**Petrol-electric crop-spraying multirotor drone**

**Who needs it**
- Contract sprayers and growers with steep or scattered fields, far from mains power. They want to refuel and fly on, without charging a stack of batteries.
- We are a specialist maker and sell through farm machinery dealers, who repair with hand tools.
- About 120 a year.

**Work**
- Carries 16 kg of spray per flight.
- Sprays at 3 L/min or more.
- Flies for at least 45 minutes on one fill of petrol, over several loads of spray.
- Makes 6 kW of electricity on board, on a 58 V supply.

**Size and mass**
- No more than 3.3 m across with the rotors turning.
- Packs by hand, without tools, to 2.1 x 1.2 x 1.4 m (length, width, height) for a trailer.
- No more than 45 kg with dry tanks, for two people to lift.

**Field use**
- Stands on a 15 degree slope.
- Survives a landing at three times its full weight.
- If the engine stops, it has at least two minutes of powered flight to land.
- The pilot can cut the rotors from outside their reach.
- Spray and petrol are filled from outside, at places that can't be confused. The petrol level can be seen.

**Environment**
- Spray chemicals, dust, rain and washing down; 0 to 40 °C; engine vibration all day.

**Must fit**
- Nozzle caps with M18 x 1.5 thread, which dealers stock.

**Open**
- Layout, materials, processes and suppliers.

## Design

**What it has to lift**

I size for the heaviest machine the brief allows: 45 kg empty, 16 kg of spray and 4 kg of petrol, so 65 kg or 638 N. The main load cases are rotor thrust on the arms, a landing at three times that weight, and an engine stop with full tanks.

**Six rotors, 36 inches each**

With six rotors, each carries 106 N in hover. A 0.914 m disc has 0.656 m², so the ideal power is 106^1.5 / √(2 x 1.225 x 0.656) = 860 W, or 5.2 kW for all six. Thirty-inch propellers would need 6.2 kW before any losses, more than the generator makes. Four 36-inch rotors would need 6.3 kW.

Eight would need less power. But with the same 86 mm between discs they would stand 1,307 mm from the centre and span 3.53 m, over the limit. Six stand at 1,000 mm and span 2,914 mm.

I expect about 7 kW in hover with full tanks and 5 kW with the spray gone; both are estimates, to be tested on a tether. At 90 % drive efficiency and 2,800 rpm, 7 kW asks 3.6 N m of each motor, which is rated at 4 and peaks at 8. That assumes a figure of merit of 0.82; a commoner 0.72 makes it 8 kW and 4.1 N m, so the propeller's thrust table must settle the motor's size before release. The drive is direct. Peak thrust is 190 N a rotor, 1.8 times the full weight in all. It passes through two 6901 bearings to a lip in the motor base.

**Arms that swing and arms that drop**

The four diagonal arms swing 75 degrees toward nose or tail, until a lug stops them. If the nose and tail arms stayed out, the length would be 2 x 1,058 = 2,116 mm, just too long, so they drop 90 degrees. Packed, the machine is about 1.88 m long.

One pair of milled 7075 knuckles serves both motions: two 8 mm pins, 52 mm apart, join a clevis and a tongue. One is the pivot; the other is a ball lock pin that also holds the arm folded from a second hole. At the fold, 190 N x 640 mm gives 122 N m, or 2.3 kN on each pin of a dropping arm.

The arms are 40 x 1 mm tubes of 7075. At the knuckle's end, 190 N x 574 mm over 1,165 mm³ gives 94 MPa, and the tube bends 7 mm. A 30 x 1 tube would bend 18 mm. The root tubes have 1.5 mm walls: 190 N x 832 mm over 1,683 mm³ is also 94 MPa.

**Blades that fold themselves straight**

Each blade turns on an 8 mm shoulder screw. At 4,200 rpm, 95 g at about 200 mm pulls 3.7 kN, so a milled hub and a strap hold the screw in double shear. The hub's middle block stops the blade at 90 degrees either way.

**Engine on top, liquids below**

The engine set stands in the middle, on four rubber mounts above the frame. Below the frame it would be among the spray and would take the tank's place. The spray tank lies there instead, near the centre, so the balance changes little as it empties.

The frame is two laser-cut 7075 plates, 2 mm thick and 50 mm apart, with slit clamps between them that hand the arms' bending to both. The radiators hang under the two rear diagonal arms, mostly in the rotors' downwash.

**Generator and battery share the load**

The bought boxer engine gives 7.3 kW at 7,000 rpm, which is 10 N m. Six kilowatts at that speed take 8.2 N m before losses; the generator is rated at 9. The same machine starts the engine.

A 14-cell, 10 Ah battery makes up what hover needs beyond 6 kW. It holds 14 x 3.7 V x 10 Ah = 518 Wh, or 4.4 minutes at 7 kW.

**Tanks without a pierced fixing**

Both tanks are rotationally moulded in HDPE, with 3 mm walls. Blow moulds are hard to justify for 120 a year. Fixings screw into blind pockets, so none goes through to the liquid. The spray tank spans both rails, and a horn carries its filler out from under the frame. That makes the shell about three times as large as 16 L needs. An upper float therefore marks 16 L, and above it the rotors can't be armed. Petrol has its own tank and a smaller cap on the opposite side, and shows through the wall.

**Two nozzles under each rotor**

A separate boom would be one more thing to fold. Each arm carries a moulded fork with two nozzles, 170 mm apart and across the line of flight. Twelve tips of 0.28 L/min at 2.8 bar pass 3.4 L/min; two diaphragm pumps give up to 4.

**Legs and skids**

Splayed 30 x 1.5 mm legs stand on 800 mm skids, 894 mm apart. Cross rails tie the legs and carry the tank. In the landing case each leg takes 478 N; at the rail that is 478 N x 183 mm over 911 mm³, or 96 MPa, and twice that if one skid lands first. The joints at skids and rails are clamp halves in PA6-GF30. Four joints of each kind per machine justify moulds, and splitting them along the tubes lets a plain core form the hollow.

**Other shop processes**

Brackets, tray and roof are laser-cut 5052. The ABS covers and polycarbonate cowl are vacuum formed, with draft. Pod clamps are slices of a 6063 extrusion.

**Cables and hoses**

Power and signal leads run inside the arms and through a 26 mm bore in each fold, with slack coiled in the root tube. The spray hose runs underneath. Peak current is 6 x 58 = 348 A, and the contactor takes 400. Its enable loop runs through a front button and the radio's kill relay.

**Assembly and service**

The tank goes on its rails first, then legs, pumps and fuel tank. The centre frame is built aside and screwed to the legs. Arms are plugged in through the open deck before avionics, roof and engine go on. Propellers, covers and battery come last. The covers slide out from under the roof, so the avionics can be reached with the engine in place. The battery slides out at the tail.

**Check against the brief**

- 16 kg of spray: met on peak thrust, 1,140 N against 638; the motors' continuous torque isn't shown yet. Full hover leans on the battery, so long flights with a full tank are limited.
- 3 L/min: met on the ratings; hose losses to be tested.
- 45 minutes: to be tested. About 5.6 L, or 4.1 kg, at an assumed 3.7 kg/h gives just over an hour. Hover averages 6 kW over a load, all that the generator makes, so the battery's charge must be worked out too.
- 6 kW at 58 V: to be tested hot and with silencers. At 90 % efficiency it takes 6.7 of the engine's 7.3 kW. That is 9.1 N m, just over the generator's rated 9, so a stronger one is needed.
- 3.3 m across: met, 2.91 m.
- Packed size: met, about 1.88 x 1.01 x 1.22 m against 2.1 x 1.2 x 1.4, by hand.
- 45 kg: the budget is 38 kg, but adding up the pieces gives nearer 43. To be weighed with the changes below.
- 15 degree slope: met by estimate. With the centre of mass no higher than the deck, atan(400 / 837) is 25.5 degrees.
- Hard landing: set down straight, the leg tubes hold, with about 400 MPa even on one leg against a yield near 500 for 7075-T6. Side drift is to be worked out; moulded tees and socket screws are to be tested.
- Two minutes after an engine stop: met with a full battery, 3.5 minutes with a fifth of the charge left in the cells; to be tested part charged. Two minutes take 233 Wh, or 45 % of the charge, so the flight controller must bar take-off and call for landing before it falls to 65 %, or 71 % at 8 kW, with a margin for worn or cold cells. Nothing measures the charge yet: that needs a current sensor in the battery's lead.
- Remote stop, separate fillers, visible petrol and M18 x 1.5 caps: met.
- Chemicals, dust, rain, washing down, 0 to 40 °C and vibration: to be tested.
- 120 a year: the processes suit it. Not costed.
- Repair with hand tools: not shown. Bonded arm tubes and pressed bearings must be sold made up, and unplugging an arm under the engine has to be tried.

Some weak spots remain. The spray tank has no baffles, so a part load can surge. That can upset the machine in flight, so it needs baffle balls, put in through the filler and kept off the floats, and the upper float raised for the room they take. There is no silencer. Open exhausts can damage hearing, so each needs one; the power it costs has to be measured. The frame plates are 7075-T6, at about 87 HRB too hard for stainless self-clinching nuts and standoffs, which want sheet under 70. They need kinds made for hard sheet, whose grip has to be tested. The polycarbonate cowl has only 13 mm of air round exhaust pipes at 350 °C, and petrol attacks it. That is a fire risk, so it must be folded from 1 mm 5052 instead, which weighs little more. The satellite receiver sits low on an arm, near the power leads, so its compass needs checking under load.

None of these changes is in the model that follows, and all three steps hold up its release:
1. Draw cowl and silencers, settle the motors' size from the thrust table, choose the stronger generator, measure its output with them, and weigh the machine with the balls in. If the 43 kg is right, 2 kg are left for all of this.
2. Fly part loads on a tether.
3. Fit the current sensor and set the charge limit, then time a hover from it on the tether, with full tanks and the engine off.

design.py (build123d, millimetres) builds the pieces and their assembly, and ends with product, the parts list, where each made piece names the folder of its shop programs. Its other words: bodies: what moves as one, the first standing still; joins: how the copies of a body hold; joints: a tree, each at 0 in the pose drawn; stops: copies that meet at the end of a range; loops: pins that close a linkage; cables: drawn only; order: each copy with the way it comes from, and how far; show: about six seconds of the product at work; carries: the load of its use; yearly: how many are made in a year; spec: the ratings, loads, sizes and flows of such a product; drives: what moves each axis; tools: tool points with their payload; balances: it walks, flies, swims or balances. Part 1 of 5:

FILE: design.py
"""Petrol-electric crop sprayer: six folding arms with direct-drive rotors, a boxer engine with its generator, and twin nozzles under each rotor."""

import functools
import math
from collections import namedtuple

from build123d import *


# ---------------------------------------------------------------- sizes

# Arms. x runs along the skids; arm 0 is the nose, the others follow anticlockwise.
ARMS = range(6)
ARM_STEP = 60
ARM_Z = 810
ROTOR_R = 1000
HINGE_R = 360
TUBE_D = 40
TUBE_WALL, STRONG_WALL = 1, 1.5
ROOT_TUBE_START = 90
ARM_TUBE_END = 1028

# Centre frame: an octagon, given by its end, side and corner faces
BODY_X, BODY_Y, BODY_CORNER = 186, 243, 259
PLATE_T = 2
DECK_GAP = 50
FLOOR_Z = ARM_Z - DECK_GAP / 2 - PLATE_T
DECK_Z = ARM_Z + DECK_GAP / 2 + PLATE_T
WALL_INSET, WALL_T, WALL_BEND_R = 9, 1, 2
TAB_W, END_TAB_Y, SIDE_TAB_X = 12, 110, 55
CLAMP_L, CLAMP_W, CLAMP_T, CLAMP_WAIST_D, CLAMP_BOLT_Y, CLAMP_SLIT = 74, 60, 12, 44, 25, 3
CLAMP_END_R, CLAMP_CORNER_R = 94, 164  # where the clamps begin
ROOT_PIN_D, ROOT_PIN_L = 5, 10  # through plate, clamp and root tube, from above and from below
DECK_OPENING = 160  # the distribution board passes it
CLINCH = {3: (4.2, 6.3, 1.5), 4: (5.4, 7.9, 2)}  # self-clinching nuts: hole, across, high
CLINCH_D = CLINCH[3][0]  # the standoffs' too
COVER_WAY, BATTERY_WAY, PUMP_WAY, CONTROLLER_WAY, WAY_D = (-125, 108), (148, 72), (135, -75), (0, 105), 30  # grommeted cable ways
FLOOR_WAYS = [COVER_WAY, BATTERY_WAY, PUMP_WAY, CONTROLLER_WAY]
COVER_TOP, COVER_T, COVER_INSET, COVER_DRAFT = 882, 2, 10, 10
COVER_BEADS = (-60, 44)
COVER_SEAM, ROOF_X, ROOF_Y, ROOF_LAP, ROOF_T, ROOF_SEAL_T = 1, (-154, 95), 138, 8, 1, 3
ROOF_Z = COVER_TOP + 2  # the covers slide under the roof and squeeze its foam seal by a third
PHASE_LEAD_D, PHASE_LEADS = 5.5, [(-8, 0), (-3, 5), (-3, -5)]  # the generator's leads in the cover way
SIGNAL_D, ENGINE_LEADS = 3, [(6, 5), (6, 0), (6, -5)]  # ignition, servo and coolant pump, beside them
COVER_SCREWS = [(sx * x, sy * y) for sx in (1, -1) for sy in (1, -1) for x, y in ((BODY_X - 5, 55), (BODY_X - 5, 140), (165, 198), (70, BODY_Y - 5))]
PANEL_Z, BUTTONS_Y, STATUS_Y = 860, (92, 132), -29
ANTENNA_AT, ANTENNA_L, ANTENNA_RISE = (140, -120), 100, 30
BRIDGE_SCREWS = [(x, y) for x in (-18, 18) for y in (-90, 90)]
BOARD_FLATS, BOARD_T, BOARD_Z = 136, 2, FLOOR_Z + 10
BOARD_SCREW_PCD, ARM_PLUG_R, ARM_PLUG_PITCH = 136, 56, 7.2
STUDS = {"contactor": (10, -12), "battery": (4, 16), "generator": (-20, 0)}  # M8, for right-angle lugs: the switched plus and both minus leads
OUTLETS = {"front pump": (22, -30), "rear pump": (-22, -30)}
AVIONICS_AT = {"Power module": (-131, 0), "Radio": (131, 0), "Engine controller": (0, 165), "Bus hub": (140, -124)}
CONTROLLER_AT, CONTROLLER_SCREWS = (0, 165), [(x, y) for x in (-48, 48) for y in (-28, 28)]
CONTROLLER_H, FAN_W, FAN_T, FAN_PITCH = 32, 70, 15, 61.5
CONTACTOR_AT, CONTACTOR, CONTACTOR_SCREWS = (131, 0), (46, 88, 26), [(0, -37), (0, 37)]

# Folding joints
PIN_Y, EAR_R, EAR_T, TONGUE_H = 26, 8, 8, 34
KNUCKLE_H = TONGUE_H + 2 * EAR_T
BUTT_X, EAR_X = -EAR_R - 0.2, 13.5
ROOT_BACK, ROOT_END, STOP_Y = -14, -56, 40
TONGUE_END, ARM_SEAT, ARM_END = 14, 17, 66
SLEEVE_D, SLEEVE_FLATS, CABLE_BORE, TUBE_SEAT_D = 47, 46, 26, TUBE_D + 0.1
ROOT_SCREW_X, ARM_SCREW_X = -38, 46
BUSH_D, BUSH_L, PIN_D, PIN_TIP, BORE_CHAMFER = 10, 30, 8, 9, 1.5
DROP_RANGE, SWING_RANGE = 90, 75  # nose and tail; the diagonal arms, which stop before they meet
FOLD_RANGES = [SWING_RANGE if k % 3 else DROP_RANGE for k in ARMS]
STOP_LUG_X, PARK_LEVER = 10, 7.5  # the lug that ends the swing; how far from the pivot the parked lock pin bears on the tongue
FOLD_SIDE = (1, -1, 1, 1, -1, 1)  # the side of the pivot: diagonals fold toward nose and tail
FOLD_ROLL = (-90, 0, 0, -90, 0, 0)  # nose and tail fold down

# Rotor pod; the origin is where the rotor's axis meets the arm's
POD_IN, POD_OUT, POD_D = -52, 40, 46
POD_TOP, POD_WING, POD_FOOT, POD_FOOT_Y, POD_FOOT_T = 24, 34, -37, 21, 5
POD_LUG_Y, POD_SLIT = 8, 2
POD_SLOTS, POD_SLOT_W, POD_SLOT_L = (-26, 18), 7, 32
POD_PINS_X, POD_PIN_D, POD_PIN_L = (-11, 3), 3, 6
PINCH_X, PINCH_Z = (-38, 24), -27.5
POD_WAY_X, POD_WAY_D = -38, 18
POD_SCREWS = [(x, y) for x in (-44, 32) for y in (-29, 29)]
ESC_SCREWS = [(0, -27), (0, 27)]
POD_FLOOR_T = 1.5
POD_DRAINS, POD_DRAIN_D = [(-68, -24), (-68, 24)], 3
HOUSING_IN, HOUSING_OUT, HOUSING_W, HOUSING_R = -78, 48, 72, 12
HOUSING_BOTTOM, HOUSING_TOP, HOUSING_ROOF, HOUSING_WALL = POD_TOP + POD_FLOOR_T, 50, 3, 2
HOUSING_STEP_X, HOUSING_STEP_H = -54, 6
FIN_GAPS_X, FIN_GAP_W, FIN_GAP_DEPTH, FIN_GAP_Y = range(-45, 35, 11), 5, 1.5, 24
LENS_SCREW_X = 35
LAMP_BOARD_D, LAMP_BOARD_T, LAMP_BOARD_X, LAMP_PAD_Y = 35, 1.6, 38, 5

# Motor
MOTOR_D, BELL_BOTTOM, BELL_TOP, CAP_TOP = 100, 57, 86, 95
BASE_D, BASE_TOP, STEP_D, STEP_TOP, TOWER_D, TOWER_TOP = 98, 54, 54, 60, 34, 82
PILOT_D, PILOT_Z = 30, 48.5
MOTOR_PCD, VENT_PCD, VENT_D = 44, 76, 14
SHAFT_D, BEARING_D, BEARING_W, BEARING_LIP_D = 12, 24, 6, 21  # 6901
SLEEVE_L, INNER_SLEEVE_D = 20, 15
UPPER_BEARING_Z = PILOT_Z + BEARING_W + SLEEVE_L
SHAFT_SEAT_D, SHAFT_HEAD_D, SHAFT_HEAD_T = 15, 19, 2
STATOR_D, STACK_Z = 90, (63, 81)
CAP_BOTTOM, CAP_ROOF, CAP_HUB_D, CAP_VANE_D, CAP_VENTS, CAP_VENT_W = 83, 92.5, 42, 86, 12, 12
HUB_PCD = 31  # four M4, the usual propeller face

# Folding propeller, 36 x 11 inch
PIVOT_R, BLADE_ROOT_R, BLADE_ROOT_T, SHIM_T = 34, 13, 7, 0.5
BLADE_PIN_D, BLADE_PIN_L, WAVE_H = 8, 16, 0.8  # the wave washer is pressed down to this from 1.6
HUB_PLATE_TOP, HUB_W = 104, 32
HUB_TOP = HUB_PLATE_TOP + BLADE_ROOT_T + 2 * SHIM_T + WAVE_H
HUB_STOP_X = PIVOT_R - BLADE_ROOT_R - 0.3
STRAP_T = 4
BLADE_NUT_Z, BLADE_NUT_ROOM = HUB_TOP + STRAP_T - BLADE_PIN_L, 16
BLADE_Z = HUB_PLATE_TOP + SHIM_T + BLADE_ROOT_T / 2
BLADE_RANGE = 90
# from the pivot: leading edge, trailing edge, pitch angle, thickness
BLADE_ROWS = [(15, 11, -11, 0, 6), (34, 14, -17, 6, 7), (62, 21, -34, 17, 7), (98, 26, -47, 19, 6.5), (150, 26, -46, 14, 5.5),
              (230, 23, -38, 10, 4.5), (320, 18, -28, 8, 3.5), (385, 13, -20, 7, 2.5), (423, 3, -11, 6, 1.5)]
ROTOR_POSE = (94, 174, 27, 97, 146, 33)
ROTOR_SENSE = (1, -1, 1, -1, 1, -1)

# Nozzle fork, below the pod; every fork stands across the line of flight
FLANGE_D, FLANGE_T, FLANGE_PCD, SOCKET_D, SOCKET_END = 44, 4, 34, 25, -66
ROD_D, ROD_END, ROD_PIN_Z = 20, -182, -56
FORK_Z, FORK_SPAN, FORK_DROP, FORK_ARM_D, FORK_WALL = -190, 170, 28, 14, 2.5
FORK_TOP, FORK_BOLT, FORK_SCREWS_X = 34, 22, (24, 68)
STEM_D, STEM_GRIP = 10, 10
NOZZLE_THREAD_D, NOZZLE_THREAD_Z, NOZZLE_END = 18, -53, -62  # M18 x 1.5 nozzle cap
SHELL_GAP = 0.3  # each half of a clamp shell stops this far short of the middle

# Landing gear; lengths along a leg count from the skid's axis
LEG_X, SKID_Y, SKID_L, LEG_SPLAY = 158, 447, 800, 20
LEG_D, FOAM_D = 30, 44
SKID_Z, FOAM_WALL = FOAM_D / 2, (FOAM_D - LEG_D) / 2
LEG_START, LEG_END = 16, 745
RAIL_D, RAIL_WALL, RAIL_Z = 20, 1.5, 525
TEE_WALL, TEE_RUN, TEE_BRANCH, TEE_BOLT = 3.5, 30, 60, 45
SOCKET_SPIGOT, SOCKET_BOLT, SOCKET_NECK, SOCKET_HEAD_D, SOCKET_SCREW = 40, 20, 48, 44, 11
SPLAY = math.radians(LEG_SPLAY)
RAIL_S = (RAIL_Z - SKID_Z) / math.cos(SPLAY)
RAIL_Y = SKID_Y - RAIL_S * math.sin(SPLAY)
RAIL_L = 2 * round(RAIL_Y - 21)
SOCKET_TOP = (FLOOR_Z - SKID_Z) / math.cos(SPLAY) - LEG_END
LEG_TOP_Y = SKID_Y - (FLOOR_Z - SKID_Z) * math.tan(SPLAY)

# Tanks
TANK_WALL, TANK_R, VALLEY_R, KNEE_R = 3, 15, 5, 60
TANK_X, TANK_Y, TANK_TOP, TANK_SHOULDER, TANK_TAPER = 300, (-137, 193), 722, 660, 18
TANK_SEAT = RAIL_Z + RAIL_D / 2
SUMP_X, SUMP_Z, SUMP_Y, CHEEK_Y, CHEEK_Z = 125, 472, -20, -225, 545
FUEL_Y, FUEL_R, GAUGE_R, GAUGE_Z, GAUGE_T = (196, 296), 10, 90, (498, 710), 3
Filler = namedtuple("Filler", "y z lean neck_d cap_d cap_h ribs lip_r gasket_t gasket_gap gasket_land lead bead play bead_z")  # the neck has one turn of thread
SPRAY_FILLER = Filler(-460, 753, 15, 148, 165, 28, 24, 2.2, 3, 2, 9, 7, 2.5, 0.9, -11)  # its sponge gasket is squeezed by a third
FUEL_FILLER = Filler(425, 761, -27, 48, 64, 20, 12, 2, 2.5, 2.2, 1.5, 5, 2, 0.6, -8)  # its solid gasket is squeezed by an eighth, on a land narrow enough for a hand
GRIP_L, GRIP_W, GRIP_H, GRIP_TURN, SPRAY_VENT_AT = 124, 24, 12, 20, (0, 44)  # the bar across the spray cap
HORN_HEEL, HORN_SLOPE, HORN_R = (-288, 592), 22, 14
HORN_TOP, HORN_RISE, HORN_CROWN_R = 700, 12, 54
SPOUT_ROOT, SPOUT_KNEE, SPOUT_BEND_R = (280, 657), 46, 50
NECK_LIP, CAP_T, BEAD_CREST, THREAD_START, RELIEF_LEDGE, VENT_HOLE_D = 9, 2.5, 1.4, 45, 0.2, 6
INSERT_D, INSERT_L, INSERT_FLANGE = 8, 10, 3
POCKET_D, POCKET_DEPTH, POCKET_NOSE_R = 7, 14, 3  # blind, for the inserts, whose thread leaves 2.5 of wall
SADDLES_Y, SADDLE_SPAN, SADDLE_T, LINER_T, LINER_SQUEEZE = (-90, 140), 42, 12, 1.5, 0.3
SUMP_INSERTS = [(-40, 0), (98, 0), (-98, 150), (98, 150)]
FUEL_INSERTS = [(-70, 246), (70, 246)]
TIE_INSERTS = [(-70, 140), (70, 140)]
OUTLET_AT, FUEL_OUTLET_AT, LEVEL_AT, FUEL_LEVEL_AT, PORT_D = (-70, 75), (11, 268), (66, 134), (-36, 250), 22
PORT_L, PORT_THREAD_D, EMPTY_Z, FULL_Z = 10, 16, 503, 590  # M16 x 1.5; the floats' levels, of which the upper is 16 L
PORTS, PORT_Z = [OUTLET_AT, LEVEL_AT, FUEL_OUTLET_AT, FUEL_LEVEL_AT], SUMP_Z - PORT_L
PUMP_PLATE_T = 2
PUMP_PLATE_Z = SUMP_Z - INSERT_FLANGE - PUMP_PLATE_T
PUMPS_AT, PUMP_SCREWS = [(0, 20), (60, 20)], [(-20, -30), (20, 30)]
METER_AT, RADAR_AT, PRIMER_AT, MANIFOLD_Y = (-52, 170), (68, 198), (11, 196), 216
FITTING_SCREWS = [(-12, 0), (12, 0)]
TIE_PLATE_Z = TANK_TOP + INSERT_FLANGE
BATTERY, BATTERY_HANDLE, PAD_T, BUFFER_T = (200, 188, 44), 80, 2, 8
TRAY_Y, TRAY_H, TRAY_T, TRAY_BEND_R, TRAY_PLAY = -15, 56, 1.5, 2, 1.5
TRAY_TABS, TRAY_RIM, TRAY_FLANGE, TRAY_LIP_W, TRAY_LIP_H = ((-100, -60), (60, 96)), 14, 17, 120, 14
TRAY_SCREWS = [(x, TRAY_Y + y) for x in (-80, 80) for y in (-107, 107)]
TRAY_Z = FLOOR_Z - TRAY_H
BATTERY_Z = TRAY_Z + TRAY_T + PAD_T
STRAP_X, STRAP_Z, WEBBING_T = -91, (9, 29), 1.2  # where the strap is looped through the tray's rear tabs

# Engine set
CRANK_Z = 985
THROW, CONROD_L, BORE_D, CYLINDER_X, CRANK_POSE = 18, 66, 47, 9, 60
MAIN_BEARINGS_X = (-46, 34)
POSTS = [(x, y) for x in (-72, 72) for y in (-100, 100)]
POST_D, POST_H, MOUNT_H, CRADLE_T = 18, ROOF_Z - DECK_Z, 20, 5
CRADLE_Z = ROOF_Z + ROOF_T + MOUNT_H
ENGINE_FEET = [(x, y) for x in (-42, 42) for y in (-36, 36)]
GENERATOR_X, GENERATOR_D, GENERATOR_L, GENERATOR_FLOOR, GENERATOR_WALL = -82, 160, 71, 5, 4
GENERATOR_PCD, GENERATOR_PILOT, GENERATOR_VENTS, GENERATOR_INLET_PCD = 56, 40, 12, 112
GENERATOR_SPIGOT = 14  # the engine's spigot centres the housing and, beyond its floor, the stator
LID_T, LID_RIM, LID_R = 1.5, 13, 6
PULLEY_X, PULLEY_D, PULLEY_W, CRANK_END_D = 88, 68, 20, 16
EXHAUST_Y, EXHAUST_Z, EXHAUST_D, EXHAUST_BOLT, EXHAUST_FLANGE_T = 85, 54, 28, 23, 3
EXHAUST_WALL, EXHAUST_L, ENGINE_GASKET_T = 1, 50, 1  # the pipes end at the cowl's top
INTAKE_AT, INTAKE_RISE, CARB_S, CARB_L, FILTER_L = (-5, 103), 30, 65, 72, 82
THROTTLE_S, LEVER_L, THROTTLE_RANGE, LINK_L, LEVER_Y = 40, 18, 37, 84, 27
SERVO_LUG_SCREWS = [(42, 57), (42, 70)]
FUEL_CLIP_X, FUEL_CLIP_SCREW_Y, FUEL_CLIP_Y = 62, -42, -54
HEADER_AT, BRACKET_X, BRACKET_T, BRACKET_BEND_R = (-126, 182), -104, 4, 6
BRACKET_SCREWS, COOLANT_PUMP_AT = [(x, y) for x in (-84, -68) for y in (123, 145)], (-58, -138)
BOTTLE_SCREWS, HEADER_SCREWS = [(112, 1060), (148, 1060)], [(182, 1040), (182, 1080)]
IGNITION_SCREWS = [(138, 937), (138, 967)]
COOLANT_HOSE_D, COOLANT_BORE = 14, 10
COWL_BACK, COWL_TOP, COWL_HEM, COWL_T = (-88, -80), 101, -45, 2  # the back at hem and top
COWL_Y, COWL_R = (153, 143), 20  # half widths at hem and top
COWL_FRONT, COWL_NOTCH_W, COWL_NOTCH_TOP = 212, 30, 15
COWL_EDGE = [(-110, -27), (20, -43, 150), (130, -30, 10), (134, 28, 60), (156, 64, 40), (COWL_FRONT + 25, 86)]
COWL_POSTS, COWL_POST_L = [(x, y) for x in (-34, 34) for y in (-116, 116)], 50

# Radiators under the rear arms, and the satellite receiver just beyond a fold
RADIATOR_ARMS, RADIATOR_R, RADIATOR_W, RADIATOR_T = (2, 4), (490, 900), 80, 22
HANGERS_R, HANGER_T, HANGER_DROP, HANGER_SCREW, HANGER_PINCH_Z = (556, 830), 8, 50, 32, 29
GNSS_ARM, GNSS_R = 5, 445
HOSE_AT, HOSE_TIES_R = (17, -24), (600, 810)  # beside and under each arm

PITCH = {2.5: 0.45, 3: 0.5, 4: 0.7, 5: 0.8, 6: 1, 8: 1.25, 10: 1.5}
CLEAR = {2.5: 2.9, 3: 3.4, 4: 4.5, 5: 5.5, 6: 6.6, 8: 9}
CUT = Mode.SUBTRACT
SIDES = (1, -1)
UP, DOWN = (0, 0, 1), (0, 0, -1)

# ---------------------------------------------------------------- features that many pieces share

Hole = namedtuple("Hole", "at along d depth kind", defaults=["through"])  # kind: through, blind, reamed, tapped, blind tapped


def polar(r, angle):
    return r * math.cos(math.radians(angle)), r * math.sin(math.radians(angle))


def circle_of(pcd, count, first=0):
    return [polar(pcd / 2, first + 360 * i / count) for i in range(count)]


def facing(at, up=UP):
    """A place whose z axis points along up."""
    return Plane(at, z_dir=up).location


def peg(d, start, end, mode=Mode.ADD):
    start, end = Vector(start), Vector(end)
    add(Solid.make_cylinder(d / 2, (end - start).length, Plane(start, z_dir=end - start)), mode=mode)


def block(xs, ys, zs, r=0, mode=Mode.ADD):
    """A box between the given faces, its upright edges rounded by r."""
    with BuildSketch(Plane.XY.offset(min(zs)), mode=Mode.PRIVATE) as plan:
        with Locations((sum(xs) / 2, sum(ys) / 2)):
            size = abs(xs[1] - xs[0]), abs(ys[1] - ys[0])
            RectangleRounded(*size, r) if r else Rectangle(*size)
    extrude(plan.sketch, abs(zs[1] - zs[0]), mode=mode)


def outline(corners):
    """A flat face through (u, v) or (u, v, radius) corners."""
    with BuildSketch(mode=Mode.PRIVATE) as shape:
        Polygon(*[c[:2] for c in corners], align=None)
        for u, v, r in (c for c in corners if len(c) > 2 and c[2]):
            fillet(shape.vertices().sort_by_distance((u, v, 0))[0], r)
    return shape.sketch


def prism(face, plane, start, end, mode=Mode.ADD):
    extrude(plane.offset(start) * face, end - start, dir=plane.z_dir, mode=mode)


def revolved(profile):
    """The solid that (radius, z) corners sweep about the z axis."""
    return Solid.revolve((Plane.XZ * outline(profile)).face(), 360, Axis.Z)


def turned(profile, at=Location(), mode=Mode.ADD):
    add(at * revolved(profile), mode=mode)


def pilot_depth(hole):
    return hole.depth + 3 * PITCH[hole.d]


def drilled(holes):
    for hole in holes:
        r, profile = hole.d / 2, [(0, -0.5), (hole.d / 2, -0.5), (hole.d / 2, hole.depth)]
        if hole.kind == "blind tapped":
            r -= PITCH[hole.d] / 2
            profile += [(r, hole.depth), (r, pilot_depth(hole))]
        point = r / math.tan(math.radians(59)) if hole.kind.startswith("blind") else 0
        turned([*profile, (0, profile[-1][1] + point)], facing(hole.at, hole.along), CUT)


def tube(d, wall, length, holes=()):
    with BuildPart() as part:
        with BuildSketch():
            Circle(d / 2)
            Circle(d / 2 - wall, mode=CUT)
        extrude(amount=length)
        drilled(holes)
    return part.part


def cross_hole(tube_d, z, d, angle=0):
    return Hole((*polar(tube_d / 2, angle), z), (*polar(-1, angle), 0), d, tube_d)


def plate(face, thickness, holes=()):
    with BuildPart() as part:
        extrude(face, thickness, dir=UP)
        drilled(holes)
    return part.part


def punched(face, *groups):
    """A flat face less round holes, given as (diameter, places)."""
    with BuildSketch(mode=Mode.PRIVATE) as shape:
        add(face)
        for d, places in groups:
            with Locations(*places):
                Circle(d / 2, mode=CUT)
    return shape.sketch


def rounded_rectangle(xs, ys, r):
    return outline([(xs[0], ys[0], r), (xs[1], ys[0], r), (xs[1], ys[1], r), (xs[0], ys[1], r)])


def shifted(origin, places):
    return [(origin[0] + x, origin[1] + y) for x, y in places]


def on_arm(k, r, y=0):
    return tuple((Rot(0, 0, ARM_STEP * k) * Pos(r, y)).position)[:2]


# ---------------------------------------------------------------- centre frame


def octagon(inset):
    x, y, corner = BODY_X - inset, BODY_Y - inset, BODY_CORNER - inset
    c, s = polar(1, ARM_STEP)
    quarter = [(x, (corner - x * c) / s), ((corner - y * s) / c, y)]
    half = quarter + [(-u, v) for u, v in quarter[::-1]]
    return half + [(-u, -v) for u, v in half]


def body_outline(inset=0, r=14):
    return outline([(*corner, r) for corner in octagon(inset)])


CLAMPS = [(k, CLAMP_CORNER_R if k % 3 else CLAMP_END_R) for k in ARMS]
CLAMP_BOLTS_ALONG = (CLAMP_T / 2, CLAMP_L - CLAMP_T / 2)
CLAMP_BOLTS = [on_arm(k, r + along, s * CLAMP_BOLT_Y) for k, r in CLAMPS for along in CLAMP_BOLTS_ALONG for s in SIDES]
ROOT_PINS = [on_arm(k, r + CLAMP_BOLTS_ALONG[0]) for k, r in CLAMPS]
ROOT_PIN_HOLES = [Hole((*p, PLATE_T), DOWN, ROOT_PIN_D, PLATE_T) for p in ROOT_PINS]
BOARD_SCREWS = circle_of(BOARD_SCREW_PCD, 6, 30)
MANIFOLD_SCREWS = [p for s in SIDES for p in shifted((0, s * MANIFOLD_Y), FITTING_SCREWS)]
CORNERS = [(sx, sy) for sy in SIDES for sx in SIDES]
SOCKET_SCREWS = [(sx * LEG_X + u * SOCKET_SCREW, sy * LEG_TOP_Y + v * SOCKET_SCREW) for sx, sy in CORNERS for u, v in CORNERS]


def frame_plate_face():
    """What both plates have: the outline, the clamps' bolt holes, and the slots for the walls' tabs."""
    middle = WALL_INSET + WALL_T / 2
    with BuildSketch() as face:
        add(punched(body_outline(), (CLEAR[4], CLAMP_BOLTS)))
        with GridLocations(2 * (BODY_X - middle), 2 * END_TAB_Y, 2, 2):
            Rectangle(2, TAB_W + 0.8, mode=CUT)
        with GridLocations(2 * SIDE_TAB_X, 2 * (BODY_Y - middle), 2, 2):
            Rectangle(TAB_W + 0.8, 2, mode=CUT)
    return face.sketch


def bottom_plate_face():
    return punched(frame_plate_face(), (CLEAR[5], SOCKET_SCREWS), (WAY_D, FLOOR_WAYS), (CLINCH_D, BOARD_SCREWS),
                   (CLEAR[4], shifted(CONTROLLER_AT, CONTROLLER_SCREWS) + shifted(CONTACTOR_AT, CONTACTOR_SCREWS) + MANIFOLD_SCREWS), (CLINCH[4][0], TRAY_SCREWS))


def top_plate_face():
    driver_holes = (10, SOCKET_SCREWS)
    return punched(frame_plate_face(), driver_holes, (CLINCH_D, COVER_SCREWS + BRIDGE_SCREWS), (DECK_OPENING, [(0, 0)]), (CLEAR[6], POSTS), (WAY_D, [COVER_WAY]),
                   (50, [(0, -165), (-128, -72), (128, -66), (128, 72)]))


def make_bottom_plate():
    return plate(bottom_plate_face(), PLATE_T, ROOT_PIN_HOLES)


def make_top_plate():
    return plate(top_plate_face(), PLATE_T, ROOT_PIN_HOLES)


WALL_H = DECK_GAP - 0.4
WALL_GAP = 1
WALL_HOLE_D = TUBE_D + 1


def make_end_wall():
    """Closes one end of the frame and its two corners; three root tubes pass through it."""
    corner_x, corner_y = octagon(WALL_INSET)[1]
    with BuildPart() as wall:
        prism(body_outline(WALL_INSET, WALL_BEND_R + WALL_T), Plane.XY, -WALL_H / 2, WALL_H / 2)
        prism(body_outline(WALL_INSET + WALL_T, WALL_BEND_R), Plane.XY, -WALL_H, WALL_H, CUT)
        for s in SIDES:
            split(bisect_by=Plane((corner_x, s * corner_y), z_dir=(*polar(1, s * (ARM_STEP - 90)), 0)).offset(2 * WALL_GAP))
        for y in (-END_TAB_Y, END_TAB_Y):
            block((BODY_X - WALL_INSET - WALL_T, BODY_X - WALL_INSET), (y - TAB_W / 2, y + TAB_W / 2), (-WALL_H / 2 - PLATE_T, WALL_H / 2 + PLATE_T))
        for k in (-1, 0, 1):
            peg(WALL_HOLE_D, (0, 0, 0), on_arm(k, BODY_CORNER), CUT)
    return wall.part


def side_wall_face():
    with BuildSketch() as face:
        Rectangle(2 * round(octagon(WALL_INSET)[1][0] - WALL_GAP), WALL_H)
        with Locations((-SIDE_TAB_X, 0), (SIDE_TAB_X, 0)):
            Rectangle(TAB_W, WALL_H + 2 * PLATE_T)
    return face.sketch


def make_side_wall():
    return plate(side_wall_face(), WALL_T)


ROOT_CLAMP_HOLES = [Hole((s * CLAMP_BOLT_Y, DECK_GAP / 2, along), (0, -1, 0), CLEAR[4], DECK_GAP) for along in CLAMP_BOLTS_ALONG for s in SIDES]
ROOT_CLAMP_HOLES.append(Hole((0, DECK_GAP / 2, CLAMP_BOLTS_ALONG[0]), (0, -1, 0), ROOT_PIN_D, DECK_GAP))


def make_root_clamp():
    """A slit sleeve with a flange at each end: it hands the arm's moment to both plates. The bolts across the slit draw it onto the root tube;
    two pins take the shear and set the tube's roll and reach"""
    with BuildPart() as clamp:
        for start in (0, CLAMP_L - CLAMP_T):
            block((-CLAMP_W / 2, CLAMP_W / 2), (-DECK_GAP / 2, DECK_GAP / 2), (start, start + CLAMP_T))
        peg(CLAMP_WAIST_D, (0, 0, 0), (0, 0, CLAMP_L))
        turned([(0, 0), (TUBE_D / 2, 0), (TUBE_D / 2, CLAMP_L - 0.5), (TUBE_D / 2 + 0.5, CLAMP_L), (0, CLAMP_L)], mode=CUT)
        block((0, CLAMP_W), (-CLAMP_SLIT / 2, CLAMP_SLIT / 2), (0, CLAMP_L), mode=CUT)
        drilled(ROOT_CLAMP_HOLES)
    return clamp.part


COVER_H = COVER_TOP - DECK_Z
COVER_LEAN = math.tan(math.radians(COVER_DRAFT))


def cover_form(inset):
    """The cover's hood with its stiffening beads, inset from the outer face; it stands on z = 0."""
    with BuildPart() as hood:
        extrude(body_outline(COVER_INSET + inset - COVER_T * COVER_LEAN, 24 - inset), COVER_H - inset, dir=UP, taper=COVER_DRAFT)
        fillet(hood.faces().sort_by(Axis.Z)[-1].edges(), 6 - inset)
        for s in SIDES:
            for y in COVER_BEADS:
                foot = (s * (BODY_X - COVER_INSET - 3), y, -3)
                turned([(0, 0), (5.5 - inset, 0), (5.5 - inset, COVER_H - 4 - inset, 5 - inset), (0, COVER_H - 4 - inset)], facing(foot, (-s * COVER_LEAN, 0, 1)))
        split(bisect_by=Plane.XY)
    return hood.part


def on_panel(y):
    """A place on the cover's front, in the cover's coordinates."""
    z = PANEL_Z - DECK_Z
    return Vector(BODY_X - COVER_INSET - (z - COVER_T) * COVER_LEAN, y, z)


PANEL_OUT = Vector(1, 0, COVER_LEAN).normalized()
PANEL_HOLES = [Hole(tuple(on_panel(y)), tuple(-PANEL_OUT), 12, COVER_T + 1) for y in (*BUTTONS_Y, STATUS_Y)]
PANEL_HOLES.append(Hole((*ANTENNA_AT, COVER_H), DOWN, CLEAR[6], COVER_T + 1))


def cover_holes(end):
    """end: 1 for the front half, -1 for the rear."""
    return [Hole((x, y, COVER_T), DOWN, CLEAR[3], COVER_T) for x, y in COVER_SCREWS if x * end > 0] + (PANEL_HOLES if end > 0 else [])


def cover_notch(end):
    """What the roof covers."""
    return rounded_rectangle(sorted((-20 * end, ROOF_X[end > 0] - end * ROOF_LAP)), (ROOF_LAP - ROOF_Y, ROOF_Y - ROOF_LAP), 12)


def cover_half(end):
    """It slides out from under the roof, so the engine stays in place."""
    with BuildPart() as cover:
        extrude(body_outline(), COVER_T, dir=UP)
        add(cover_form(0))
        add(cover_form(COVER_T), mode=CUT)
        split(bisect_by=Plane((end * COVER_SEAM / 2, 0, 0), z_dir=(end, 0, 0)))
        prism(cover_notch(end), Plane.XY, COVER_H - 10, COVER_H + 1, CUT)
        drilled(cover_holes(end))
    return cover.part


def make_front_cover():
    return cover_half(1)


def make_rear_cover():
    return cover_half(-1)


def roof_outline():
    with BuildSketch() as face:
        add(rounded_rectangle(ROOF_X, (-ROOF_Y, ROOF_Y), 20))
        RectangleRounded(2 * ROOF_LAP + 4, 2 * (BODY_Y - 25), 6)  # over the covers' seam
    return face.sketch


def roof_face():
    return punched(roof_outline(), (CLEAR[6], POSTS), (WAY_D, [COVER_WAY]))


def make_roof():
    """Stays on the engine posts and keeps oil and rain off the avionics"""
    return plate(roof_face(), ROOF_T)


def roof_seal_face():
    with BuildSketch() as face:
        add(roof_outline())
        for end in SIDES:
            add(cover_notch(end), mode=CUT)
    return face.sketch


def make_roof_seal():
    """Closes the roof's lap and the covers' seam"""
    return plate(roof_seal_face(), ROOF_SEAL_T)


def bridge_face():
    return punched(rounded_rectangle((-27, 27), (-97, 97), 6), (CLEAR[3], BRIDGE_SCREWS))


def make_avionics_bridge():
    """Carries the flight controller over the middle of the frame"""
    return plate(bridge_face(), PLATE_T)


BOARD_CORNERS = circle_of(BOARD_FLATS / math.cos(math.radians(30)), 6, 30)


def make_distribution_board():
    """Joins the switched supply to the six arms and the pumps"""
    return plate(punched(outline(BOARD_CORNERS), (3.2, BOARD_SCREWS), (8.4, STUDS.values())), BOARD_T)


# ---------------------------------------------------------------- arms and folding joints

ROOT_TUBE_L = HINGE_R + ROOT_BACK - ROOT_TUBE_START
ARM_TUBE_START = HINGE_R + ARM_SEAT
ARM_TUBE_L = ARM_TUBE_END - ARM_TUBE_START
ROOT_TUBE_HOLES = [cross_hole(TUBE_D, HINGE_R + ROOT_SCREW_X - ROOT_TUBE_START, 3.2, 90),
                   *(cross_hole(TUBE_D, r + CLAMP_BOLTS_ALONG[0] - ROOT_TUBE_START, ROOT_PIN_D, a) for r, a in ((CLAMP_END_R, 90), (CLAMP_CORNER_R, 0)))]  # for either clamp
ARM_TUBE_HOLES = [*(cross_hole(TUBE_D, ARM_SCREW_X - ARM_SEAT, 3.2, a) for a in (0, 90)),  # for either roll of the joint
                  *(cross_hole(TUBE_D, ROTOR_R + x - ARM_TUBE_START, POD_PIN_D, 90) for x in POD_PINS_X),
                  Hole((-TUBE_D / 2, 0, ROTOR_R + POD_WAY_X - ARM_TUBE_START), (1, 0, 0), POD_WAY_D, 6)]


def make_root_tube():
    return tube(TUBE_D, STRONG_WALL, ROOT_TUBE_L, ROOT_TUBE_HOLES)


def make_arm_tube():
    return tube(TUBE_D, TUBE_WALL, ARM_TUBE_L, ARM_TUBE_HOLES)


def sleeve_face():
    """The outside of a knuckle's sleeve, with a flat for each screw head."""
    with BuildSketch() as face:
        Circle(SLEEVE_D / 2)
        Rectangle(SLEEVE_FLATS, SLEEVE_D + 2, mode=Mode.INTERSECT)
    return face.sketch


def tube_seat(mouth, floor):
    """A bore for a bonded tube along x, with a lead-in, and the cable way beyond it."""
    r, way, depth = TUBE_SEAT_D / 2, CABLE_BORE / 2, abs(floor - mouth)
    turned([(0, 0), (r + 0.5, 0), (r, 0.5), (r, depth), (way, depth), (way, depth + 40), (0, depth + 40)], facing((mouth, 0, 0), (floor - mouth, 0, 0)), CUT)


def sleeve_screws(x):
    return [Hole((x, s * SLEEVE_FLATS / 2, 0), (0, -s, 0), 3, 4, "tapped") for s in SIDES]


def ease_cable_way(x, inward):
    """A chamfer where the cables bend out of the bore."""
    r = CABLE_BORE / 2
    turned([(0, 0), (r + BORE_CHAMFER, 0), (r, BORE_CHAMFER), (0, BORE_CHAMFER)], facing((x, 0, 0), (inward, 0, 0)), CUT)


def park_hole(side, angle):
    """Where the lock pin stands behind the tongue of an arm that has folded by angle about the pivot on that side."""
    return tuple((Pos(0, side * PIN_Y) * Rot(0, 0, side * angle) * Pos(-EAR_R - PIN_D / 2 - 0.05, -side * PARK_LEVER)).position)[:2]


PARK_HOLES = [park_hole(1, SWING_RANGE), park_hole(-1, DROP_RANGE)]
ROOT_KNUCKLE_PINS = [Hole((*p, KNUCKLE_H / 2), DOWN, PIN_D, KNUCKLE_H, "reamed") for p in [(0, PIN_Y), (0, -PIN_Y), *PARK_HOLES]]
ARM_KNUCKLE_PINS = [Hole((0, s * PIN_Y, TONGUE_H / 2), DOWN, BUSH_D, TONGUE_H, "reamed") for s in SIDES]
EAR_Y = PIN_Y + EAR_R


def make_root_knuckle():
    """The clevis of a fold. Its floor stops the tongue, open or folded; pivot and lock pin, in either hole, carry the thrust through both ears.
    Moved to the park hole beside the pivot, the lock pin keeps the arm folded."""
    with BuildPart() as knuckle:
        prism(sleeve_face(), Plane.YZ, ROOT_END, ROOT_BACK)
        block((ROOT_BACK, BUTT_X), (-STOP_Y, STOP_Y), (-KNUCKLE_H / 2, KNUCKLE_H / 2))
        ear = outline([(BUTT_X, -EAR_Y), (EAR_X, -EAR_Y, EAR_R), (EAR_X, EAR_Y, EAR_R), (BUTT_X, EAR_Y)])
        for bottom in (-KNUCKLE_H / 2, TONGUE_H / 2):
            prism(ear, Plane.XY, bottom, bottom + EAR_T)
        tube_seat(ROOT_END, ROOT_BACK)
        ease_cable_way(BUTT_X, -1)
        drilled(ROOT_KNUCKLE_PINS + sleeve_screws(ROOT_SCREW_X))
    return knuckle.part


TONGUE_PLAY = 0.25
STOP_LUG_Y = PIN_Y + (STOP_LUG_X * math.cos(math.radians(SWING_RANGE)) - BUTT_X) / math.sin(math.radians(SWING_RANGE)) - 0.03  # its corner meets the clevis's floor


def make_arm_knuckle():
    """The tongue of a fold, bushed for pivot and lock. The diagonal arms pivot on the side of its stop lug, nose and tail on the other."""
    with BuildPart() as knuckle:
        prism(sleeve_face(), Plane.YZ, TONGUE_END, ARM_END)
        tongue = outline([(-EAR_R, -EAR_Y, EAR_R), (TONGUE_END, -EAR_Y), (TONGUE_END, STOP_LUG_Y), (STOP_LUG_X, STOP_LUG_Y), (STOP_LUG_X, EAR_Y), (-EAR_R, EAR_Y, EAR_R)])
        prism(tongue, Plane.XY, -(TONGUE_H - TONGUE_PLAY) / 2, (TONGUE_H - TONGUE_PLAY) / 2)
        tube_seat(ARM_END, ARM_SEAT)
        ease_cable_way(-EAR_R, 1)
        drilled(ARM_KNUCKLE_PINS + sleeve_screws(ARM_SCREW_X))
    return knuckle.part


HANGER_HOLES = [*(Hole((s * HANGER_SCREW, 4 - HANGER_DROP, HANGER_T / 2), (0, -1, 0), CLEAR[4], 4) for s in SIDES),
                Hole((7.5, HANGER_PINCH_Z, HANGER_T / 2), (-1, 0, 0), CLEAR[3], 6), Hole((-1.5, HANGER_PINCH_Z, HANGER_T / 2), (-1, 0, 0), 3, 6, "tapped")]


def hanger_face():
    stem, foot, top = 7.5, HANGER_SCREW + 6, HANGER_PINCH_Z + 5
    half = [(foot, -HANGER_DROP, 1), (foot, 4 - HANGER_DROP, 1), (stem, 4 - HANGER_DROP), (stem, top, 2)]
    with BuildSketch() as face:
        Circle(TUBE_D / 2 + 4)
        add(outline(half + [(-c[0], *c[1:]) for c in half[::-1]]))
        fillet([v for v in face.vertices() if abs(abs(v.X) - stem) < 0.01 and v.Y < TUBE_D / 2 + 4], 3.2)
    return face.sketch


def make_hanger():
    """A slit ring on an arm, with a foot for a radiator or the satellite receiver."""
    with BuildPart() as hanger:
        with BuildSketch():
            add(hanger_face())
            Circle(TUBE_D / 2, mode=CUT)
            Rectangle(CLAMP_SLIT, HANGER_DROP, align=(Align.CENTER, Align.MIN), mode=CUT)
        extrude(amount=HANGER_T)
        drilled(HANGER_HOLES)
    return hanger.part


# ---------------------------------------------------------------- rotor pod


def pod_clamp_face():
    """The extruded section: a sleeve, the wings that carry the housing, and the lug with its foot."""
    foot_top = POD_FOOT + POD_FOOT_T
    half = [(POD_FOOT_Y, POD_FOOT, 1), (POD_FOOT_Y, foot_top, 1), (POD_LUG_Y, foot_top, 0.5), (POD_LUG_Y, 0), (14, 16), (14, POD_TOP - 3, 2), (POD_WING, POD_TOP - 3, 1), (POD_WING, POD_TOP, 1)]
    with BuildSketch() as face:
        Circle(POD_D / 2)
        add(outline(half + [(-c[0], *c[1:]) for c in half[::-1]]))
        Circle(TUBE_D / 2, mode=CUT)
    return face.sketch


POD_CLAMP_HOLES = [Hole((POD_WAY_X, 0, POD_TOP), DOWN, POD_WAY_D, 9),
                   *(Hole((*p, POD_TOP), DOWN, CLEAR[4], 3) for p in POD_SCREWS),
                   *(Hole((*p, POD_TOP), DOWN, 3, 3, "tapped") for p in ESC_SCREWS),
                   *(Hole((x, POD_LUG_Y, PINCH_Z), (0, -1, 0), CLEAR[4], POD_LUG_Y - POD_SLIT / 2) for x in PINCH_X),
                   *(Hole((x, -POD_LUG_Y, PINCH_Z), (0, 1, 0), 4, POD_LUG_Y - POD_SLIT / 2, "tapped") for x in PINCH_X),
                   *(Hole((0, s * FLANGE_PCD / 2, POD_FOOT), UP, 4, POD_FOOT_T, "tapped") for s in SIDES),
                   *(Hole((LENS_SCREW_X, s * POD_D / 2, 0), (0, -s, 0), 3, 3.5, "tapped") for s in SIDES),
                   *(Hole((x, s * POD_D / 2, 0), (0, -s, 0), POD_PIN_D, 4) for x in POD_PINS_X for s in SIDES)]


def make_pod_clamp():
    """Pinched on the arm tube; four pins keep the rotor upright."""
    with BuildPart() as clamp:
        prism(pod_clamp_face(), Plane.YZ, POD_IN, POD_OUT)
        turned([(0, 0), (TUBE_D / 2 + 0.5, 0), (TUBE_D / 2 - 0.5, 1), (0, 1)], facing((POD_IN, 0, 0), (1, 0, 0)), CUT)
        block((POD_IN, POD_OUT), (-POD_SLIT / 2, POD_SLIT / 2), (POD_FOOT, 0), mode=CUT)
        with BuildSketch(Plane.XZ):
            with Locations(*[(x, 0) for x in POD_SLOTS]):
                SlotOverall(POD_SLOT_L, POD_SLOT_W, rotation=90)
        extrude(amount=POD_D, both=True, mode=CUT)
        drilled(POD_CLAMP_HOLES)
    return clamp.part


def housing_face():
    return rounded_rectangle((HOUSING_IN, HOUSING_OUT), (-HOUSING_W / 2, HOUSING_W / 2), HOUSING_R)


def pod_floor_face():
    return punched(housing_face(), (CLEAR[4], POD_SCREWS), (CLEAR[3], ESC_SCREWS), (POD_WAY_D, [(POD_WAY_X, 0)]), (POD_DRAIN_D, POD_DRAINS))


def make_pod_floor():
    return plate(pod_floor_face(), POD_FLOOR_T)


def housing_room():
    """The pocket for the speed controller, drawn in round the four screws"""
    wide, narrow, r, boss_r = HOUSING_W / 2 - HOUSING_WALL, POD_SCREWS[1][1] - 4.5, 5.5, 3.5
    inner, outer = POD_SCREWS[0][0], POD_SCREWS[-1][0]
    half = [(HOUSING_IN + HOUSING_WALL, wide, HOUSING_R - HOUSING_WALL), (inner - 5, wide, r), (inner - 5, narrow, boss_r), (inner + 5, narrow, boss_r), (inner + 5, wide, r),
            (outer - 5, wide, r), (outer - 5, narrow, boss_r), (HOUSING_OUT - HOUSING_WALL, narrow, r)]
    return outline(half + [(x, -y, r) for x, y, r in half[::-1]])


def step_room():
    """The hollow under the housing's raised inner end."""
    wide = HOUSING_W / 2 - HOUSING_WALL - 2
    return rounded_rectangle((HOUSING_IN + HOUSING_WALL + 1, HOUSING_STEP_X - HOUSING_WALL), (-wide, wide), 8.5)


FIN_GAPS = [[(x, s * y, 0) for y in (HOUSING_W / 2 + FIN_GAP_W, FIN_GAP_Y)] for x in FIN_GAPS_X for s in SIDES]
MOTOR_SCREWS = circle_of(MOTOR_PCD, 4, 45)
PHASE_WAY, MOTOR_LEAD_D, MOTOR_LEADS = polar(VENT_PCD / 2, 180), 4.5, circle_of(6, 3)  # 4 mm2, silicone
HOUSING_HOLES = [*(Hole((*p, HOUSING_BOTTOM), UP, 4, 9, "blind tapped") for p in POD_SCREWS),
                 *(Hole((*p, HOUSING_TOP - HOUSING_ROOF), UP, CLEAR[4], HOUSING_ROOF) for p in MOTOR_SCREWS),
                 Hole((*PHASE_WAY, HOUSING_TOP - HOUSING_ROOF), UP, VENT_D, HOUSING_ROOF)]


def make_pod_housing():
    """An upturned tray: the speed controller lies under it, the motor stands on it, and its finned roof holds the lower bearing in."""
    with BuildPart() as housing:
        prism(housing_face(), Plane.XY, HOUSING_BOTTOM, HOUSING_TOP + HOUSING_STEP_H)
        block((HOUSING_STEP_X, HOUSING_OUT), (-HOUSING_W, HOUSING_W), (HOUSING_TOP, HOUSING_TOP + HOUSING_STEP_H), mode=CUT)
        prism(housing_room(), Plane.XY, HOUSING_BOTTOM, HOUSING_TOP - HOUSING_ROOF, CUT)
        prism(step_room(), Plane.XY, HOUSING_BOTTOM, HOUSING_TOP + HOUSING_STEP_H - HOUSING_WALL, CUT)
        with BuildSketch(Plane.XY.offset(HOUSING_TOP)):
            for outer, inner in FIN_GAPS:
                SlotCenterPoint(outer[:2], inner[:2], FIN_GAP_W)
        extrude(amount=-FIN_GAP_DEPTH, mode=CUT)
        peg(PILOT_D + 0.1, (0, 0, PILOT_Z), (0, 0, HOUSING_TOP), CUT)
        peg(BEARING_LIP_D, (0, 0, HOUSING_BOTTOM), (0, 0, HOUSING_TOP), CUT)
        drilled(HOUSING_HOLES)
    return housing.part


BASE_PROFILE = [(BEARING_D / 2 + 0.4, PILOT_Z + 0.1), (PILOT_D / 2 - 0.3, PILOT_Z + 0.1), (PILOT_D / 2, PILOT_Z + 0.4), (PILOT_D / 2, HOUSING_TOP), (BASE_D / 2, HOUSING_TOP),
                (BASE_D / 2, BASE_TOP - 0.5), (BASE_D / 2 - 0.5, BASE_TOP), (STEP_D / 2, BASE_TOP), (STEP_D / 2, STEP_TOP), (TOWER_D / 2 - 0.02, STEP_TOP),
                (TOWER_D / 2 - 0.02, TOWER_TOP - 0.5), (TOWER_D / 2 - 0.52, TOWER_TOP), (BEARING_LIP_D / 2, TOWER_TOP), (BEARING_LIP_D / 2, UPPER_BEARING_Z + BEARING_W),
                (BEARING_D / 2, UPPER_BEARING_Z + BEARING_W), (BEARING_D / 2, PILOT_Z + 0.5)]
BASE_HOLES = [*(Hole((*p, HOUSING_TOP), UP, 4, STEP_TOP - HOUSING_TOP, "tapped") for p in MOTOR_SCREWS),
              *(Hole((*p, HOUSING_TOP), UP, VENT_D, BASE_TOP - HOUSING_TOP) for p in circle_of(VENT_PCD, 10))]


def make_motor_base():
    """The stator is bonded on its tower; both bearings go into one bore from below, up to a lip that takes the thrust."""
    with BuildPart() as base:
        turned(BASE_PROFILE)
        drilled(BASE_HOLES)
    return base.part


SLEEVE_PROFILE = [(BEARING_LIP_D / 2, 0), (BEARING_D / 2 - 0.05, 0), (BEARING_D / 2 - 0.05, SLEEVE_L), (BEARING_LIP_D / 2, SLEEVE_L)]


def make_bearing_sleeve():
    with BuildPart() as sleeve:
        turned(SLEEVE_PROFILE)
    return sleeve.part


INNER_SLEEVE_PROFILE = [(SHAFT_D / 2 + 0.05, 0), (INNER_SLEEVE_D / 2, 0), (INNER_SLEEVE_D / 2, SLEEVE_L), (SHAFT_D / 2 + 0.05, SLEEVE_L)]


def make_inner_sleeve():
    """As long as the outer one, so that the shaft's screw clamps both inner rings and not the balls."""
    with BuildPart() as sleeve:
        turned(INNER_SLEEVE_PROFILE)
    return sleeve.part


SHAFT_END = PILOT_Z + 0.5
SHAFT_PROFILE = [(0, SHAFT_END), (SHAFT_D / 2 - 0.4, SHAFT_END), (SHAFT_D / 2, SHAFT_END + 0.4), (SHAFT_D / 2, UPPER_BEARING_Z + BEARING_W),
                 (SHAFT_SEAT_D / 2 - 0.3, UPPER_BEARING_Z + BEARING_W), (SHAFT_SEAT_D / 2 + 0.025, UPPER_BEARING_Z + BEARING_W + 1), (SHAFT_SEAT_D / 2 + 0.025, CAP_TOP),
                 (SHAFT_HEAD_D / 2 - 0.025, CAP_TOP), (SHAFT_HEAD_D / 2 - 0.025, CAP_TOP + SHAFT_HEAD_T - 0.4), (SHAFT_HEAD_D / 2 - 0.425, CAP_TOP + SHAFT_HEAD_T), (0, CAP_TOP + SHAFT_HEAD_T)]
SHAFT_HOLE = Hole((0, 0, SHAFT_END), UP, 5, 11, "blind tapped")  # its screw is set with thread locker, as are all on the rotor


def make_rotor_shaft():
    """Pressed 0.05 tight into the cap; its head centres the blade hub."""
    with BuildPart() as shaft:
        turned(SHAFT_PROFILE)
        drilled([SHAFT_HOLE])
    return shaft.part


HUB_SCREWS = circle_of(HUB_PCD, 4, 45)
RING_BORE = MOTOR_D - 4
CAP_PROFILE = [(SHAFT_SEAT_D / 2, CAP_BOTTOM), (RING_BORE / 2 - 0.43, CAP_BOTTOM), (RING_BORE / 2 - 0.03, CAP_BOTTOM + 0.4), (RING_BORE / 2 - 0.03, BELL_TOP), (MOTOR_D / 2, BELL_TOP),
               (MOTOR_D / 2, CAP_TOP - 1), (MOTOR_D / 2 - 1, CAP_TOP), (SHAFT_SEAT_D / 2 + 0.4, CAP_TOP), (SHAFT_SEAT_D / 2, CAP_TOP - 0.4)]
PIVOTS = [(PIVOT_R, 0), (-PIVOT_R, 0)]
CAP_HOLES = [*(Hole((*p, CAP_BOTTOM), UP, 4, CAP_TOP - CAP_BOTTOM, "tapped") for p in HUB_SCREWS),
             *(Hole((*p, CAP_ROOF), UP, 13, CAP_TOP - CAP_ROOF) for p in PIVOTS)]  # for the blade bolts' nuts

def make_rotor_cap():
    """Carries the magnet ring on twelve vanes, which draw cooling air through the stator."""
    with BuildPart() as cap:
        turned(CAP_PROFILE)
        with BuildSketch(Plane.XY.offset(CAP_ROOF)):
            Circle(CAP_VANE_D / 2)
            with PolarLocations(MOTOR_D / 2 - 3, CAP_VENTS):
                Rectangle(16, CAP_VENT_W)
            Circle(CAP_HUB_D / 2, mode=CUT)
        extrude(amount=CAP_BOTTOM - CAP_ROOF, mode=CUT)
        drilled(CAP_HOLES)
    return cap.part


def hub_face():
    tip, r = PIVOT_R + BLADE_ROOT_R - 1, BLADE_ROOT_R - 2.5
    half = [(tip, -BLADE_ROOT_R + 2, r), (tip, BLADE_ROOT_R - 2, r), (HUB_STOP_X, HUB_W / 2), (-HUB_STOP_X, HUB_W / 2)]
    return outline(half + [(-c[0], -c[1], *c[2:]) for c in half])


HUB_HOLES = [*(Hole((*p, HUB_TOP), DOWN, CLEAR[4], HUB_TOP - CAP_TOP) for p in HUB_SCREWS), *(Hole((*p, HUB_PLATE_TOP), DOWN, BLADE_PIN_D, HUB_PLATE_TOP - BLADE_NUT_Z, "reamed") for p in PIVOTS)]
STRAP_HOLES = [Hole((*p, STRAP_T), DOWN, BLADE_PIN_D, STRAP_T, "reamed") for p in PIVOTS]


def make_blade_hub():
    """Its middle block is the stop for both blades. Hub and strap hold each blade bolt's shoulder in double shear; the lock nuts lie in its underside."""
    with BuildPart() as hub:
        prism(hub_face(), Plane.XY, CAP_TOP, HUB_PLATE_TOP)
        block((-HUB_STOP_X, HUB_STOP_X), (-HUB_W / 2, HUB_W / 2), (HUB_PLATE_TOP, HUB_TOP))
        peg(SHAFT_HEAD_D, (0, 0, CAP_TOP), (0, 0, HUB_TOP), CUT)
        tap_holes(BLADE_NUT_ROOM, BLADE_NUT_Z - CAP_TOP, PIVOTS, CAP_TOP)
        drilled(HUB_HOLES)
    return hub.part


def hub_strap_face():
    return punched(hub_face(), (CLEAR[4], HUB_SCREWS))


def make_hub_strap():
    return plate(hub_strap_face(), STRAP_T, STRAP_HOLES)


# The lens is drawn along z, from the clamp's end face; its spigot reaches back into the clamp.
LENS_SPIGOT, LENS_FLANGE, LENS_L, LENS_GUIDE = 10, 2.5, 18, 35
LENS_SEAT = LAMP_BOARD_X - POD_OUT + LAMP_BOARD_T
LENS_ROOM = [(0, -LENS_SPIGOT), (LAMP_BOARD_D / 2 + 0.25, -LENS_SPIGOT), (LAMP_BOARD_D / 2 + 0.1, LENS_SEAT), (16.8, LENS_SEAT), (16, LENS_L - 2.2, 5), (0, LENS_L - 2.2)]


def make_lens():
    with BuildPart() as lens:
        turned([(0, -LENS_SPIGOT), (TUBE_D / 2 - 0.35, -LENS_SPIGOT), (TUBE_D / 2 - 0.2, 0), (POD_D / 2, 0), (POD_D / 2 - 0.1, LENS_FLANGE), (19, LENS_FLANGE), (18.2, LENS_L, 7),
                (10, LENS_L), (9, LENS_L - 0.6), (0, LENS_L - 0.6)])
        prism(outline([(15, -12), (LENS_GUIDE, -8, 4), (LENS_GUIDE, 8, 4), (15, 12)]), Plane.XY, 0, LENS_FLANGE)  # a light guide that shows from below
        turned(LENS_ROOM, mode=CUT)
    return lens.part


def make_lamp_board():
    with BuildPart() as board:
        peg(LAMP_BOARD_D, (0, 0, 0), (0, 0, LAMP_BOARD_T))
    return board.part


# ---------------------------------------------------------------- nozzle forks and clamp shells

FLANGE_PROFILE = [(6, POD_FOOT), (FLANGE_D / 2, POD_FOOT), (FLANGE_D / 2, POD_FOOT - FLANGE_T + 0.5), (FLANGE_D / 2 - 0.5, POD_FOOT - FLANGE_T), (SOCKET_D / 2, POD_FOOT - FLANGE_T),
                  (SOCKET_D / 2, SOCKET_END + 0.5), (SOCKET_D / 2 - 0.5, SOCKET_END), (ROD_D / 2 + 0.55, SOCKET_END), (ROD_D / 2 + 0.05, SOCKET_END + 0.5),
                  (ROD_D / 2 + 0.05, POD_FOOT - FLANGE_T), (6, POD_FOOT - FLANGE_T)]
FLANGE_HOLES = [*(Hole((*p, POD_FOOT), DOWN, CLEAR[4], FLANGE_T) for p in circle_of(FLANGE_PCD, 6, 30)), cross_hole(SOCKET_D, ROD_PIN_Z, 3)]
ROD_L = POD_FOOT - FLANGE_T - ROD_END
ROD_HOLES = [cross_hole(ROD_D, ROD_PIN_Z - ROD_END, 3), cross_hole(ROD_D, FORK_Z + FORK_BOLT - ROD_END, 3.2)]


def make_rod_flange():
    """Six holes, of which each arm uses the two that set its fork across the line of flight."""
    with BuildPart() as flange:
        turned(FLANGE_PROFILE)
        drilled(FLANGE_HOLES)
    return flange.part


def make_drop_rod():
    return tube(ROD_D, TUBE_WALL, ROD_L, ROD_HOLES)


Boss = namedtuple("Boss", "at d top hole foot", defaults=[None])  # with a foot it reaches down through the hollow
Shell = namedtuple("Shell", "limbs hollows bosses")


def limb(start, end, d, crown):
    """A round limb in the parting plane; its ends are coned for draft."""
    way = Vector(end) - Vector(start)
    turned([(0, -crown), (d / 2, 0), (d / 2, way.length), (0, way.length + crown)], Plane(start, x_dir=DOWN, z_dir=way).location)


def shell_room(shell):
    """The hollow of a half shell, which the mould's core fills."""
    with BuildPart() as room:
        for start, end, d in shell.hollows:
            limb(start, end, d, 1)
        for boss in shell.bosses:
            if boss.foot is not None:
                turned([(0, boss.foot), (boss.d / 2 - 0.8, boss.foot), (boss.d / 2 - 0.5, boss.top), (0, boss.top)], Pos(*boss.at), CUT)
    return room.part


def half_shell(shell):
    with BuildPart() as half:
        for start, end, d in shell.limbs:
            limb(start, end, d, d / 16)
        for boss in shell.bosses:
            turned([(0, 0), (boss.d / 2 + boss.top / 40, 0), (boss.d / 2, boss.top), (0, boss.top)], Pos(*boss.at))
        add(shell_room(shell), mode=CUT)
        for boss in shell.bosses:
            peg(boss.hole, (*boss.at, 0), (*boss.at, boss.top + 1), CUT)
        split(bisect_by=Plane.XY.offset(SHELL_GAP))
    return half.part


def tee(branch_d, angle):
    """Half of a clamp tee on a leg-sized tube along x; a bolt passes through each tube."""
    return Shell([((-TEE_RUN, 0), (TEE_RUN, 0), LEG_D + 2 * TEE_WALL), (polar(8, angle), polar(TEE_BRANCH, angle), branch_d + 2 * TEE_WALL - 0.6)],
                 [((-TEE_RUN - 6, 0), (TEE_RUN + 6, 0), LEG_D), (polar(8, angle), polar(TEE_BRANCH + 6, angle), branch_d)],
                 [Boss((0, 0), 10, LEG_D / 2 + TEE_WALL + 0.5, CLEAR[4]), Boss(polar(TEE_BOLT, angle), 10, branch_d / 2 + TEE_WALL + 0.5, CLEAR[4])])


SKID_TEE, RIGHT_RAIL_TEE, LEFT_RAIL_TEE = tee(LEG_D, 90), tee(RAIL_D, 90 - LEG_SPLAY), tee(RAIL_D, 90 + LEG_SPLAY)
FORK_SCREWS = [(x, -FORK_DROP * x / (FORK_SPAN / 2)) for x in FORK_SCREWS_X]
FORK_BOSS_TOP, FORK_BOLT_TOP = FORK_ARM_D / 2 + 1, ROD_D / 2 + FORK_WALL + 0.5
